**Background**

Chemistry and life-science laboratories run small liquid and gas lines from syringes into needles, cartridges and tubing. They need a one-way Luer stopcock: a straight, hand-turned valve with a female lock at one end and a male slip at the other. "One-way" means a single path; flow may go in either direction. We mould and assemble laboratory fittings. We have presses, a toolroom, turning and milling, and outside suppliers for rubber, springs, stampings, extrusion and ceramics.

**Goals**

- Shut or open within half a turn, stay where it is set, and show its state from above.
- Hold 3.4 bar at room temperature, open and shut.
- Give a clear bore of at least 1.6 mm.
- Need no more than 150 N mm to turn; survive 250 N mm on the handle and a 25 N pull on it.
- Cost no more than €0.90 tested and bagged, tooling included, at 200,000 a year.

**Constraints**

- At most 40 mm long, 25 mm high and 3 g. Valves sit side by side at 30 mm centres, and every handle must turn freely.
- Female end to ISO 594-1 and 594-2: mouth 4.270 to 4.315 mm, 6% taper, at least 7.5 mm deep; two-start right-hand thread, 7.8 mm over the crests, lead 5 mm.
- Male end to ISO 594-1: tip 3.925 to 3.990 mm, 6% taper, at least 7.5 mm long.
- Our clip-on locking ring needs a neck 4.3 mm across, from 10 to 11 mm behind the male tip.
- Syringe lock collars are up to 14 mm across and end 2 mm behind the syringe's tip. The handle must pass over them.
- Joints are made with up to 25 N and 100 N mm.
- Wetted by water, 70% ethanol, toluene and dilute mineral acids. Steam sterilised at 121 °C, open and unconnected, then used again.

**Design reasoning**

## What the line asks of the valve

Pressure is the small load. At 0.34 MPa on a 2 mm hole, the line pushes with 0.34 × π × 1² ≈ 1 N. The hard part is a seal that stays tight after steam and in toluene, turns by hand, and costs little.

The 250 N mm handle load is 12.5 N on each side at a 10 mm lever. The Luer joints add 25 N along the ports and 100 N mm about them.

The female socket with its floor takes 10.5 mm, and the male cone with its neck 11.2 mm. That leaves about 18 mm of the 40 mm length for the valve itself.

## Closing the path without a spring or a rubber

| Option | For | Against |
| --- | --- | --- |
| Ball between two seats | Light to turn | Ball, two seats, stem and cap to make and fit |
| Plug with elastomer seals | Loose tolerances | Toluene and repeated steam call for special fluoroelastomer seals, which add cost and fitting work |
| Steep conical plug with spring and retainer | Takes up wear | More pieces, and a spring to keep from acid |
| **Shallow conical plug, tight in its bore** | Two pieces | Needs close diameters; nothing takes up creep |

I take the last, because cost decides. It misses the need for reuse after steam, so the choice can't stand for release. The cone is 1° included, which is the draft that the mould needs anyway. At that angle a depth error of 0.1 mm changes the fit by only 0.002 mm, so the diameters set the squeeze, and the hub can rest on the barrel's rim.

The seat is 7.2 mm across at the ports and the stem 7.24 mm. The barrel wall is 0.9 mm there and the stem wall 1.07 mm. Treated as two thin rings with E = 2000 MPa, they press together at 0.02 × 2000 / (3.6 × 4.05/0.9 + 3.6 × 3.09/1.07) ≈ 1.5 MPa, over four times the line pressure.

The sealing band is 5 mm high and centred on the ports, which leaves over 1.4 mm above and below each hole. Flow stops after about 30° of turn. At 90° at least 3.5 mm of wall lies between a port hole and the passage's mouth. There is no stop: the valve opens again every 180°, and friction holds it anywhere.

Above the seal, a journal with 0.04 mm of diametral play backs the stem when the handle is pushed sideways.

## A plastic for toluene, acid and steam

| Material | Result |
| --- | --- |
| Polypropylene | Swells in toluene |
| Polycarbonate | Cracks in toluene |
| Acetal | Attacked by mineral acids |
| PTFE | Creeps too readily to keep a squeeze; cannot be injection moulded |
| PEEK | Suits the media, but costs several times as much |
| **PVDF** | Bears all the listed media and 121 °C; moulds well |

Both pieces are PVDF, so they expand alike. The stem gets a thin film of PFPE grease; silicone grease would dissolve in toluene.

## Keeping the plug in

A shallow cone can creep upward as it turns, and users pull on handles. A closed bead with a 0.3 mm catch would put about 0.3/3.55 = 8% hoop strain into the two rings between them, most of it in the thinner stem, which would yield.

I slot the stem's foot into six fingers instead. They taper from about 1 mm thick at the root to 0.55 mm at the groove. Taken as a flat strip of mean thickness, each sees 1.5 × 0.77 × 0.3/3.25² ≈ 3% strain, once, at assembly.

The barbs are 7.1 mm across, so they pass the sealing band (7.16 mm at its narrow end) without scraping it. They snap out under a 6.5 mm land. Their flat tops sit 0.15 mm below the ledge, so they always get home. If the plug rises by that much, the squeeze falls by under 0.003 mm.

## A handle that clears the syringe collar

A lock collar reaches 7 mm above the port axis, and its end comes under the wing tip. Wings lying on the barrel's rim would be only 6.5 mm above the axis and would strike it. I raise them on the hub to 8.3 mm.

The span is 25.2 mm, so neighbours at 30 mm centres turn freely. The wings lie parallel to the passage and carry raised arrowheads. Wings, hub and stem are one moulding, so the torque crosses no joint.

A solid plug would sink at the seal and take the valve over the 3 g allowed. I core the stem from both ends, round a passage tube with a 0.8 mm wall, and core the wings from below, which leaves 1.1 mm at their flanks and top.

## Two mouldings

Turning both pieces from PVDF bar, with cross holes, slots and a two-start thread, would take too much machine time for the price. At 200,000 a year the moulds pay.

| Piece | Material | Process | What it asks of the shape |
| --- | --- | --- | --- |
| Body | PVDF | Injection moulding, parted level with the ports, two side slides | Barrel drafted both ways from the ports; two cores meeting at the ledge; seamless Luer cones |
| Plug | PVDF | Injection moulding, parted under the wings, two jaws at the foot | Sealing cone in one unsplit bore; 0.5° draft on wings and cavities; drafted passage on a side pin |

Moulded bore and stem each vary by ±0.045 mm. Taken at random, pairs would run from 0.05 mm loose to 0.13 mm tight. Both bands are centred on their sizes, so we gauge the pieces and pair them to a squeeze of 0.03 to 0.05 mm. The only bought item in the valve is the grease.

## Putting it together

1. Let the mouldings finish shrinking; gauge and pair them.
2. Stand the body on its bottom rim.
3. Grease the stem and line up the wings with the ports.
4. Press the plug in from above, with an estimated 40 N, until the barbs snap and the hub meets the rim.
5. Turn it once and check the torque.
6. Test for leaks by air, shut and open. Bag it open.

## Check against the brief

- **Half a turn, stays set, shows its state:** met; 90°, held by friction, with arrows along the passage.
- **3.4 bar:** to be tested. The loosest new pair presses at about 1.1 MPa by the ring sum.
- **Clear bore 1.6 mm:** met; 1.83 mm at the male port's inner end.
- **Turning torque 150 N mm:** missed if the grease is washed out, at about 180, and 225 for the tightest pair. Greased, I estimate 70 running and 90 at breakaway, and about 115 for the tightest pair, which is to be tested. The sprung cone that steam calls for must stay under 150 without grease too.
- **250 N mm on the handle:** met by calculation with the barrel held in the other hand; shear in the stem's tube is 250 × 3.65/209 ≈ 4.4 MPa, and the wing walls see about 12.5 × 5.5/18 ≈ 4 MPa, where PVDF yields at about 50. If only the male joint holds the body, its neck bends at about 250/7.5 ≈ 33 MPa, which is to be tested. The 0.2 mm corner at the boss about doubles that locally, past yield, so before release the boss must move back to make room for a larger radius.
- **25 N pull:** to be tested; the barbs' shoulders bear about 25/4.5 ≈ 6 MPa.
- **€0.90:** not costed; moulds, resin, press time, gauging, pairing, testing and bagging are to be priced before release. Two pieces, no seals or springs, and no machining serve it, but the spring and retainer that steam calls for will add to it.
- **Size:** met; 33.3 mm long, 20.6 mm high, 25.2 mm swept by the handle.
- **Mass:** met; 2.4 g.
- **Luer ends and ring neck:** met as drawn, with mouth 4.29 mm, tip 3.96 mm and neck 4.3 mm across, straight for 1 mm. Both tapers are 6%, the socket is 9.5 mm deep and the cone 9.8 mm long; the two-start right-hand thread is 7.8 mm over the crests, with a lead of 5 mm. The slides need tuning on first shots, and the ISO 594 gauge and leak tests are still to be done.
- **Collar clearance:** met; 1.3 mm.
- **Joint loads:** met by calculation; about 2 MPa along the male port and 7 MPa in shear. In the socket, 25 N wedges with about 25/0.13 ≈ 190 N at a friction of 0.1, which gives about 7 MPa of hoop stress; the 100 N mm twist can wedge with up to 100/(0.1 × 2.05) ≈ 490 N, or about 18 MPa, still well under the 50 at yield.
- **Media:** met by choice of resin and grease. Ketones and strong alkalis are outside its range.
- **Steam, then reuse:** missed, and the weakest point. If heat leaves 30% of the squeeze, the loosest pair keeps about 0.34 MPa against 0.34, which is no reserve. Users should leak-test after sterilising. Before release, the shallow cone must give way to the steep one after all, with a spring and retainer outside the wetted path to draw it in as it creeps; the model doesn't have these. Still to be worked out are the cone's angle, a spring force that seals 3.4 bar after repeated steaming within the torque limit, and a retainer that bears the 25 N pull, all within the 4.4 mm of height and 0.6 g that are left.

I accept two more limits. About 0.02 ml stays in the shut passage (π × 1² × 7.2 mm³), so the handle must be worked while flushing. The valve also can't be taken apart without spoiling the barbs.

design.py (build123d, millimetres) builds the pieces and their assembly, and ends with product, the parts list, where each made piece names the folder of its shop programs. Its other words: bodies: what moves as one, the first standing still; joints: a tree, each at 0 in the pose drawn; holds_by: the pair that keeps a setting, or hand, or load; order: each copy with the way it comes from, and how far; show: about six seconds of the product at work; stands: false if it is held, hung or bolted down; yearly: how many are made in a year; spec: the ratings, loads, sizes and flows of such a product; tolerances: datums, sizes and fits that matter, by piece.

FILE: design.py
"""One-way Luer stopcock, female lock x male slip: a body and a plug, both moulded in PVDF."""
from math import radians, tan

from build123d import *


length = 33.3
height = 20.6
draft_angle = 0.5
slope = tan(radians(draft_angle))

# Barrel
barrel_d = 9  # at the ports, drafted from there to both rims
barrel_h = 14.6
rim_r = 0.3
port_z = 8.1
port_blend = 0.3
corner_r = 0.2

# Bore, from the top: lead-in, journal, conical seat, ramp, land, ledge and the barbs' room
entry_d = 7.8
entry_l = 0.8  # each lead-in, into the journal and into the seat
journal_play = 0.04  # on the diameter; the journal backs the seal against a side load on the handle
seal_h = 5  # the band that seals, centred on the ports
seat_d = 7.2  # at the ports
ramp_z = 3.2
land_z = 2.4
ledge_z = 2.1
land_d = 6.5
foot_d = 7.3
passage_d = 2

# Female Luer lock, ISO 594-1 and ISO 594-2
luer_taper = 0.06
female_x = -14.5
mouth_d = 4.29  # 4.270 to 4.315
mouth_r = 0.5  # lead-in
socket_depth = 9.5
funnel_l = 1  # the socket's floor slopes into the port hole
tube_d = 5.8  # also the male port's boss
flange_d = 6.7
flange_l = 2.2
thread_d = 7.8
thread_lead = 5
thread_starts = 2
thread_crest = 0.65
thread_flank = 25  # degrees
thread_top = 0.55  # from the mouth to where a start crosses the top

# Male Luer slip, ISO 594-1; the neck takes a locking ring that is sold apart
male_x = female_x + length
tip_d = 3.96  # 3.925 to 3.990
tip_r = 0.3
tip_bore = 2.1
cone_l = 9.8
cone_x = male_x - cone_l
shoulder_l = 0.2
neck_d = 4.3
boss_x = 7.6
boss_r = 0.4

# Stem
squeeze = 0.04  # the seal: stem over seat, on the diameter; bodies and plugs are gauged and paired to within 0.01 of it
core_d = 5.1  # dry cavities above and below the passage
web = 0.8  # the wall round the passage, and between the two cavities

# Snap fingers at the stem's foot
fingers = 6
slot_w = 1
slot_z = 5  # the fingers' root
slot_r = 0.4
groove_d = 6.3
barb_d = 7.1  # passes the seat without touching it
barb_land = 0.4
barb_play = 0.15  # under the ledge, so that the barbs always snap home
nose_d = 6.5
nose_z = 0.3

# Handle
hub_d = 8.9  # at the wings' underside, drafted both ways
recess_d = 6.4
recess_z = 15.8
recess_r = 0.15
wing_z = 16.4
under_blend = 0.6
span = 25.2
wing_root = 7.3  # width, carried on to the axis
wing_tip = 2.6
wing_corner = 1
wing_blend = 1.5
wing_arc = 18
edge_r = 0.45
wing_wall = 1.1  # the wings are cored from below
pocket_x = 9.8
pocket_r = 0.3
arrow_from = 6.3
arrow_to = 10
arrow_w = 1.6
arrow_tip = 0.3
arrow_h = 0.25

seal_lo, seal_hi = port_z - seal_h / 2, port_z + seal_h / 2
port_axis = Axis((0, 0, port_z), (1, 0, 0))
port_plane = Plane.XZ.shift_origin((0, 0, port_z))
wing_plane = Plane.XY.offset(wing_z)


def seat_r(z):
    """Radius of the conical seat at height z."""
    return seat_d / 2 + slope * (z - port_z)


def stem_r(z):
    """Radius of the stem's cone at height z."""
    return seat_r(z) + squeeze / 2


def nearest(sketch, *points):
    """The sketch's corner next to each point."""
    return [sketch.vertices().sort_by_distance(p)[0] for p in points]


def lock_thread():
    """One start of the lock thread, along Z from the mouth, cut off at both faces of the flange."""
    deep = (thread_d - tube_d) / 2
    start = thread_top - thread_lead / 2
    with BuildPart() as thread:
        with BuildLine() as path:
            Helix(thread_lead, thread_lead, thread_d / 2, center=(0, 0, start))
        with BuildSketch(Plane.XZ):
            with Locations(((thread_d - deep) / 2, start)):
                Trapezoid(thread_crest + 2 * deep * tan(radians(thread_flank)), deep, 90 - thread_flank, rotation=-90)
        sweep(path=path.line, is_frenet=True)
        split(bisect_by=Plane.XY, keep=Keep.TOP)
        split(bisect_by=Plane.XY.offset(flange_l), keep=Keep.BOTTOM)
    return thread.part


def bore():
    """The room for the plug."""
    journal = [(stem_r(z) + journal_play / 2, z) for z in (seal_hi + entry_l, barrel_h - entry_l)]
    with BuildPart() as room:
        with BuildSketch(Plane.XZ):
            Polygon((0, 0), (foot_d / 2 + slope * ledge_z, 0), (foot_d / 2, ledge_z), (land_d / 2, ledge_z), (land_d / 2, land_z),
                    (seat_r(ramp_z), ramp_z), (seat_r(seal_hi), seal_hi), *journal, (entry_d / 2, barrel_h), (0, barrel_h), align=None)
        revolve(axis=Axis.Z)
    return room.part


def port_holes():
    """The female socket with its lead-in, its hole into the seat, and the hole through the male port."""
    floor_x = female_x + socket_depth
    hole_x = floor_x + funnel_l
    with BuildPart() as room:
        with BuildSketch(port_plane) as section:
            Polygon((female_x - 1, 0), (male_x, 0), (male_x, tip_bore / 2), (0, tip_bore / 2 - slope * male_x),
                    (0, passage_d / 2), (hole_x, passage_d / 2 - slope * hole_x), (floor_x, (mouth_d - luer_taper * socket_depth) / 2),
                    (female_x, mouth_d / 2), (female_x, tube_d / 2), (female_x - 1, tube_d / 2), align=None)
            fillet(nearest(section, (female_x, mouth_d / 2), (floor_x, mouth_d / 2), (hole_x, passage_d / 2)), mouth_r)
        revolve(axis=port_axis)
    return room.part


def make_body():
    r, flange_x = barrel_d / 2, female_x + flange_l
    with BuildPart() as body:
        # barrel
        with BuildSketch(Plane.XZ) as barrel:
            Polygon((0, 0), (r - slope * port_z, 0), (r, port_z), (r - slope * (barrel_h - port_z), barrel_h), (0, barrel_h), align=None)
            fillet(nearest(barrel, (r, 0), (r, barrel_h)), rim_r)
        revolve(axis=Axis.Z)
        # male cone, shoulder, neck, boss, female tube and flange
        with BuildSketch(port_plane) as ports:
            Polygon((female_x, 0), (male_x, 0), (male_x, tip_d / 2), (cone_x, (tip_d + luer_taper * cone_l) / 2),
                    (cone_x - shoulder_l, neck_d / 2), (boss_x, neck_d / 2), (boss_x, tube_d / 2),
                    (flange_x, tube_d / 2), (flange_x, flange_d / 2), (female_x, flange_d / 2), align=None)
            fillet(nearest(ports, (male_x, tip_d / 2)), tip_r)
            fillet(nearest(ports, (boss_x, tube_d / 2)), boss_r)
            fillet(nearest(ports, (boss_x, neck_d / 2), (flange_x, tube_d / 2)), corner_r)
        revolve(axis=port_axis)
        fillet(body.edges().filter_by(GeomType.BSPLINE), port_blend)
        # two-start lock thread
        with Locations(Plane((female_x, 0, port_z), x_dir=(0, 0, 1), z_dir=(1, 0, 0))), PolarLocations(0, thread_starts):
            add(lock_thread())
        add([bore(), port_holes()], mode=Mode.SUBTRACT)
    return body.part


def crown(lift=0):
    """All that lies under the handle's top, which is flat over the recess and curves down along the wings."""
    with BuildPart() as under:
        with BuildSketch(Plane.XZ):
            with Locations((0, height - wing_arc)):
                SlotCenterToCenter(recess_d, 2 * (wing_arc + lift))
        extrude(amount=hub_d, both=True)
    return under.part


def wing_outline(inset=0):
    """Both wings from above, with their flanks moved in by inset."""
    root, tip = wing_root / 2 - inset, wing_tip / 2 - inset
    return [(-span / 2, -tip), (0, -root), (span / 2, -tip), (span / 2, tip), (0, root), (-span / 2, tip)]


def wing_pockets():
    """The hollows under the wings."""
    with BuildPart() as room:
        with BuildSketch(wing_plane.offset(-under_blend)) as plan:
            Polygon(*wing_outline(wing_wall), align=None)
            Rectangle(pocket_x, hub_d, align=(Align.MIN, Align.CENTER), mode=Mode.INTERSECT)
            Circle(hub_d / 2, mode=Mode.SUBTRACT)
            fillet(plan.vertices(), pocket_r)
        extrude(amount=height - wing_z)
        draft(room.faces().sort_by(Axis.Z)[1:-1], wing_plane, draft_angle)
        add(crown(-wing_wall), mode=Mode.INTERSECT)
        fillet(room.faces().sort_by(Axis.Z)[-1].edges(), corner_r)
        mirror(about=Plane.YZ)
    return room.part


def wing_roots(plan):
    """The blend from the wings' underside down into the hub."""
    r, low_z = hub_d / 2, wing_z - 2 * under_blend
    with BuildPart() as blend:
        with BuildSketch(Plane.XZ) as section:
            Polygon((r - 1, low_z), (r - slope * (wing_z - low_z), low_z), (r, wing_z), (r + 1, wing_z), (r + 1, wing_z + 1), (r - 1, wing_z + 1), align=None)
            fillet(nearest(section, (r, wing_z)), under_blend)
        revolve(axis=Axis.Z)
        extrude(plan, amount=-under_blend, mode=Mode.INTERSECT)
    return blend.part


def arrows():
    """Raised arrowheads that show which way the passage lies."""
    with BuildPart() as marks:
        with BuildSketch(wing_plane):
            with PolarLocations(0, 2):
                Polygon((arrow_from, -arrow_w / 2), (arrow_to, -arrow_tip / 2), (arrow_to, arrow_tip / 2), (arrow_from, arrow_w / 2), align=None)
        extrude(amount=height - wing_z)
        add(crown(arrow_h), mode=Mode.INTERSECT)
    return marks.part


def stem_cavity(section):
    """A dry cavity that reaches round the passage's tube to the web, so that the wall behind the seal is even."""
    with BuildPart() as room:
        revolve(section.faces(), axis=Axis.Z)
        with Locations((0, 0, port_z)):
            Cylinder(passage_d / 2 + web, hub_d, rotation=(0, 90, 0), mode=Mode.SUBTRACT)
        fillet([e for e in room.edges() if seal_lo < e.bounding_box().min.Z and e.bounding_box().max.Z < seal_hi], pocket_r)
    return room.part


def top_cavity():
    """The recess in the hub and the cavity under it."""
    floor_z = port_z + web / 2
    with BuildSketch(Plane.XZ) as section:
        Polygon((0, floor_z), (core_d / 2, floor_z), (core_d / 2 + slope * (recess_z - floor_z), recess_z),
                (recess_d / 2 - slope * (height - recess_z), recess_z), (recess_d / 2, height), (0, height), align=None)
        fillet(nearest(section, (core_d / 2, recess_z), (recess_d / 2, recess_z)), corner_r)
    return stem_cavity(section.sketch)


def foot_cavity():
    """The cavity under the passage, into which the fingers bend."""
    roof_z = port_z - web / 2
    with BuildSketch(Plane.XZ) as section:
        Polygon((0, nose_z), (core_d / 2 + slope * (roof_z - nose_z), nose_z), (core_d / 2, roof_z), (0, roof_z), align=None)
    return stem_cavity(section.sketch)


def finger_slots():
    """The slots that part the stem's foot into fingers."""
    with BuildPart() as room:
        with BuildSketch(Plane.XZ) as section:
            Trapezoid(slot_w + 2 * slope * slot_z, slot_z, 90 - draft_angle, align=(Align.CENTER, Align.MIN))
            fillet(section.vertices().group_by(Axis.Y)[-1], slot_r)
        slot = extrude(amount=hub_d, mode=Mode.PRIVATE)
        with PolarLocations(0, fingers):
            add(slot)
    return room.part


def passage(reach=hub_d / 2):
    """The plug's passage, along the wings, with its draft."""
    with BuildPart() as room:
        with Locations((0, 0, port_z)):
            Cone(passage_d / 2 + slope * reach, passage_d / 2 - slope * reach, 2 * reach, rotation=(0, 90, 0))
    return room.part


def stem():
    """Nose, barb, groove, the fingers' taper, the sealing cone and the collar that bears on the barrel's rim."""
    r, barb_z = hub_d / 2, ledge_z - barb_play
    with BuildPart() as solid:
        with BuildSketch(Plane.XZ) as section:
            Polygon((0, nose_z), (nose_d / 2, nose_z), (barb_d / 2, barb_z - barb_land), (barb_d / 2, barb_z), (groove_d / 2, barb_z),
                    (groove_d / 2, land_z), (barb_d / 2, slot_z), (stem_r(seal_lo), seal_lo), (stem_r(barrel_h), barrel_h),
                    (r - slope * (wing_z - barrel_h), barrel_h), (r, wing_z), (0, wing_z), align=None)
            fillet(nearest(section, (seat_d / 2, barrel_h), (r, barrel_h)), corner_r)
            fillet(nearest(section, (groove_d / 2, barb_z)), (land_d - groove_d) / 2)
        revolve(axis=Axis.Z)
    return solid.part


def make_plug():
    r = hub_d / 2
    with BuildPart() as plug:
        # hub and wings
        with BuildSketch(wing_plane) as plan:
            Polygon(*wing_outline(), align=None)
            Circle(r)
            fillet([v for v in plan.vertices() if abs(v.X) < r], wing_blend)
            fillet([v for v in plan.vertices() if abs(v.X) > pocket_x], wing_corner)
        extrude(amount=height - wing_z + 1)
        draft(plug.faces().sort_by(Axis.Z)[1:-1], wing_plane, draft_angle)
        add(crown(), mode=Mode.INTERSECT)
        fillet(plug.edges().sort_by_distance((span / 2, 0, height))[0], edge_r)  # runs on all round the top
        add([arrows(), stem(), wing_roots(plan.sketch)])
        add([wing_pockets(), top_cavity(), foot_cavity(), finger_slots(), passage()], mode=Mode.SUBTRACT)
        fillet(plug.edges().sort_by_distance((0, recess_d / 2, height))[0], recess_r)
    return plug.part


if __name__ == "__main__":
    assembly = Compound(children=[
        Location() * make_body(),  # Body-1
        Location() * make_plug(),  # Plug-1
    ])

seal = ["Plug-1", "Body-1"]
flank_y = wing_root / 2 - (wing_root - wing_tip) * arrow_to / span
grip_z = wing_z + 1
barrel_grip = [0, -barrel_d / 2, port_z]
bore_levels = (port_z, seal_hi + entry_l)  # the seat, and the journal with its lead-in, all on one core

product = {
    "name": "One-way Luer stopcock",
    "yearly": 200000,
    "pieces": {
        "Body": {"folder": "body", "material": "PVDF", "finish": "translucent white plastic"},
        "Plug": {"folder": "plug", "material": "PVDF", "finish": "translucent white plastic"},
    },
    "bodies": {"body": ["Body-1"], "plug": ["Plug-1"]},
    "joints": [{"name": "handle", "type": "hinge", "on": "body", "moves": "plug", "at": [0, 0, port_z], "axis": [0, 0, 1], "holds_by": seal}],
    "order": [{"put": ["Body-1"]}, {"put": ["Plug-1"], "from": [0, 0, 1], "travel": barrel_h + 2}],
    "show": [{"move": {"handle": angle}, "seconds": 1.5} for angle in (90, 180, 90, 0)],
    # bore and stem have equal bands, centred on their sizes, so that each body finds a plug that gives the squeeze
    "tolerances": {"Body": {"features": [{"at": [0, 0, z], "size": "JS11"} for z in bore_levels]},
                   "Plug": {"features": [{"at": [0, stem_r(port_z), port_z], "size": "js11"}]}},
    "stands": False,  # it hangs on its Luer joints or is held in the fingers
    "spec": {
        "size": [length, barrel_d, height],
        "grams": 2.4,
        "mates": [["Body-1", "luer female lock"], ["Body-1", "luer male"]],
        "wetted": ["Body-1", "Plug-1"],
        "meets": ["water", "ethanol", "toluene", "acid", "autoclave"],
        "range_c": [-40, 127],
        "bar": 3.4,  # at 22 C only
        "loads": [{"in": "Body-1", "bar": 3.4}, {"joint": "handle", "newton_metres": 0.25}],
        "flows": [{"of": "water", "bar": 3.4, "in": [female_x + 1, 0, port_z], "out": [male_x - 1, 0, port_z],
                   "open": {"handle": 0}, "shut": {"handle": 90}, "bore": 1.8}],
        "acts": [  # the new seal presses with 250 N, 1.6 MPa or more round each port: 70 N mm at a friction of 0.08 greased, 180 at 0.2 if it ever runs dry
            {"act": "lift", "mate": "bench", "from": 0, "to": 30, "grip": "Body-1", "at": barrel_grip,
             "by": ["weight"], "curve": [[0, 0.023], [30, 0.023]], "source": "worked"},
            {"act": "luer lock", "mate": "luer male lock", "from": 0, "to": 180, "grip": "Body-1", "at": barrel_grip,
             "by": ["thread friction", "wedging of the cones"], "curve": [[0, 2], [150, 5], [165, 40], [180, 100]], "source": "usual for Luer joints"},
            {"act": "luer slip", "mate": "luer female", "from": 0, "to": 5.5, "grip": "Body-1", "at": barrel_grip,
             "by": ["wedging of the cones"], "curve": [[0, 0], [5.1, 0.5], [5.5, 25]], "source": "usual for Luer joints"},
            {"act": "turn valve shut", "joint": "handle", "from": 0, "to": 90, "grip": "Plug-1", "at": [arrow_to, -flank_y, grip_z], "hold": "Body-1",
             "by": [seal, "grease"], "curve": [[0, 0], [2, 90], [6, 70], [90, 70]], "source": "worked"},
            {"act": "turn valve open", "joint": "handle", "from": 90, "to": 0, "grip": "Plug-1", "at": [arrow_to, flank_y, grip_z], "hold": "Body-1",
             "by": [seal, "grease"], "curve": [[90, 0], [88, 90], [84, 70], [0, 70]], "source": "worked"},
            {"act": "luer slip off", "mate": "luer female", "from": 5.5, "to": 0, "grip": "Body-1", "at": barrel_grip,
             "by": ["wedging of the cones"], "curve": [[5.5, 23], [5.1, 0.5], [0, 0]], "source": "usual for Luer joints"},
            {"act": "luer lock off", "mate": "luer male lock", "from": 180, "to": 0, "grip": "Body-1", "at": barrel_grip,
             "by": ["thread friction", "wedging of the cones"], "curve": [[180, 60], [165, 20], [150, 4], [0, 2]], "source": "usual for Luer joints"},
        ],
    },
}
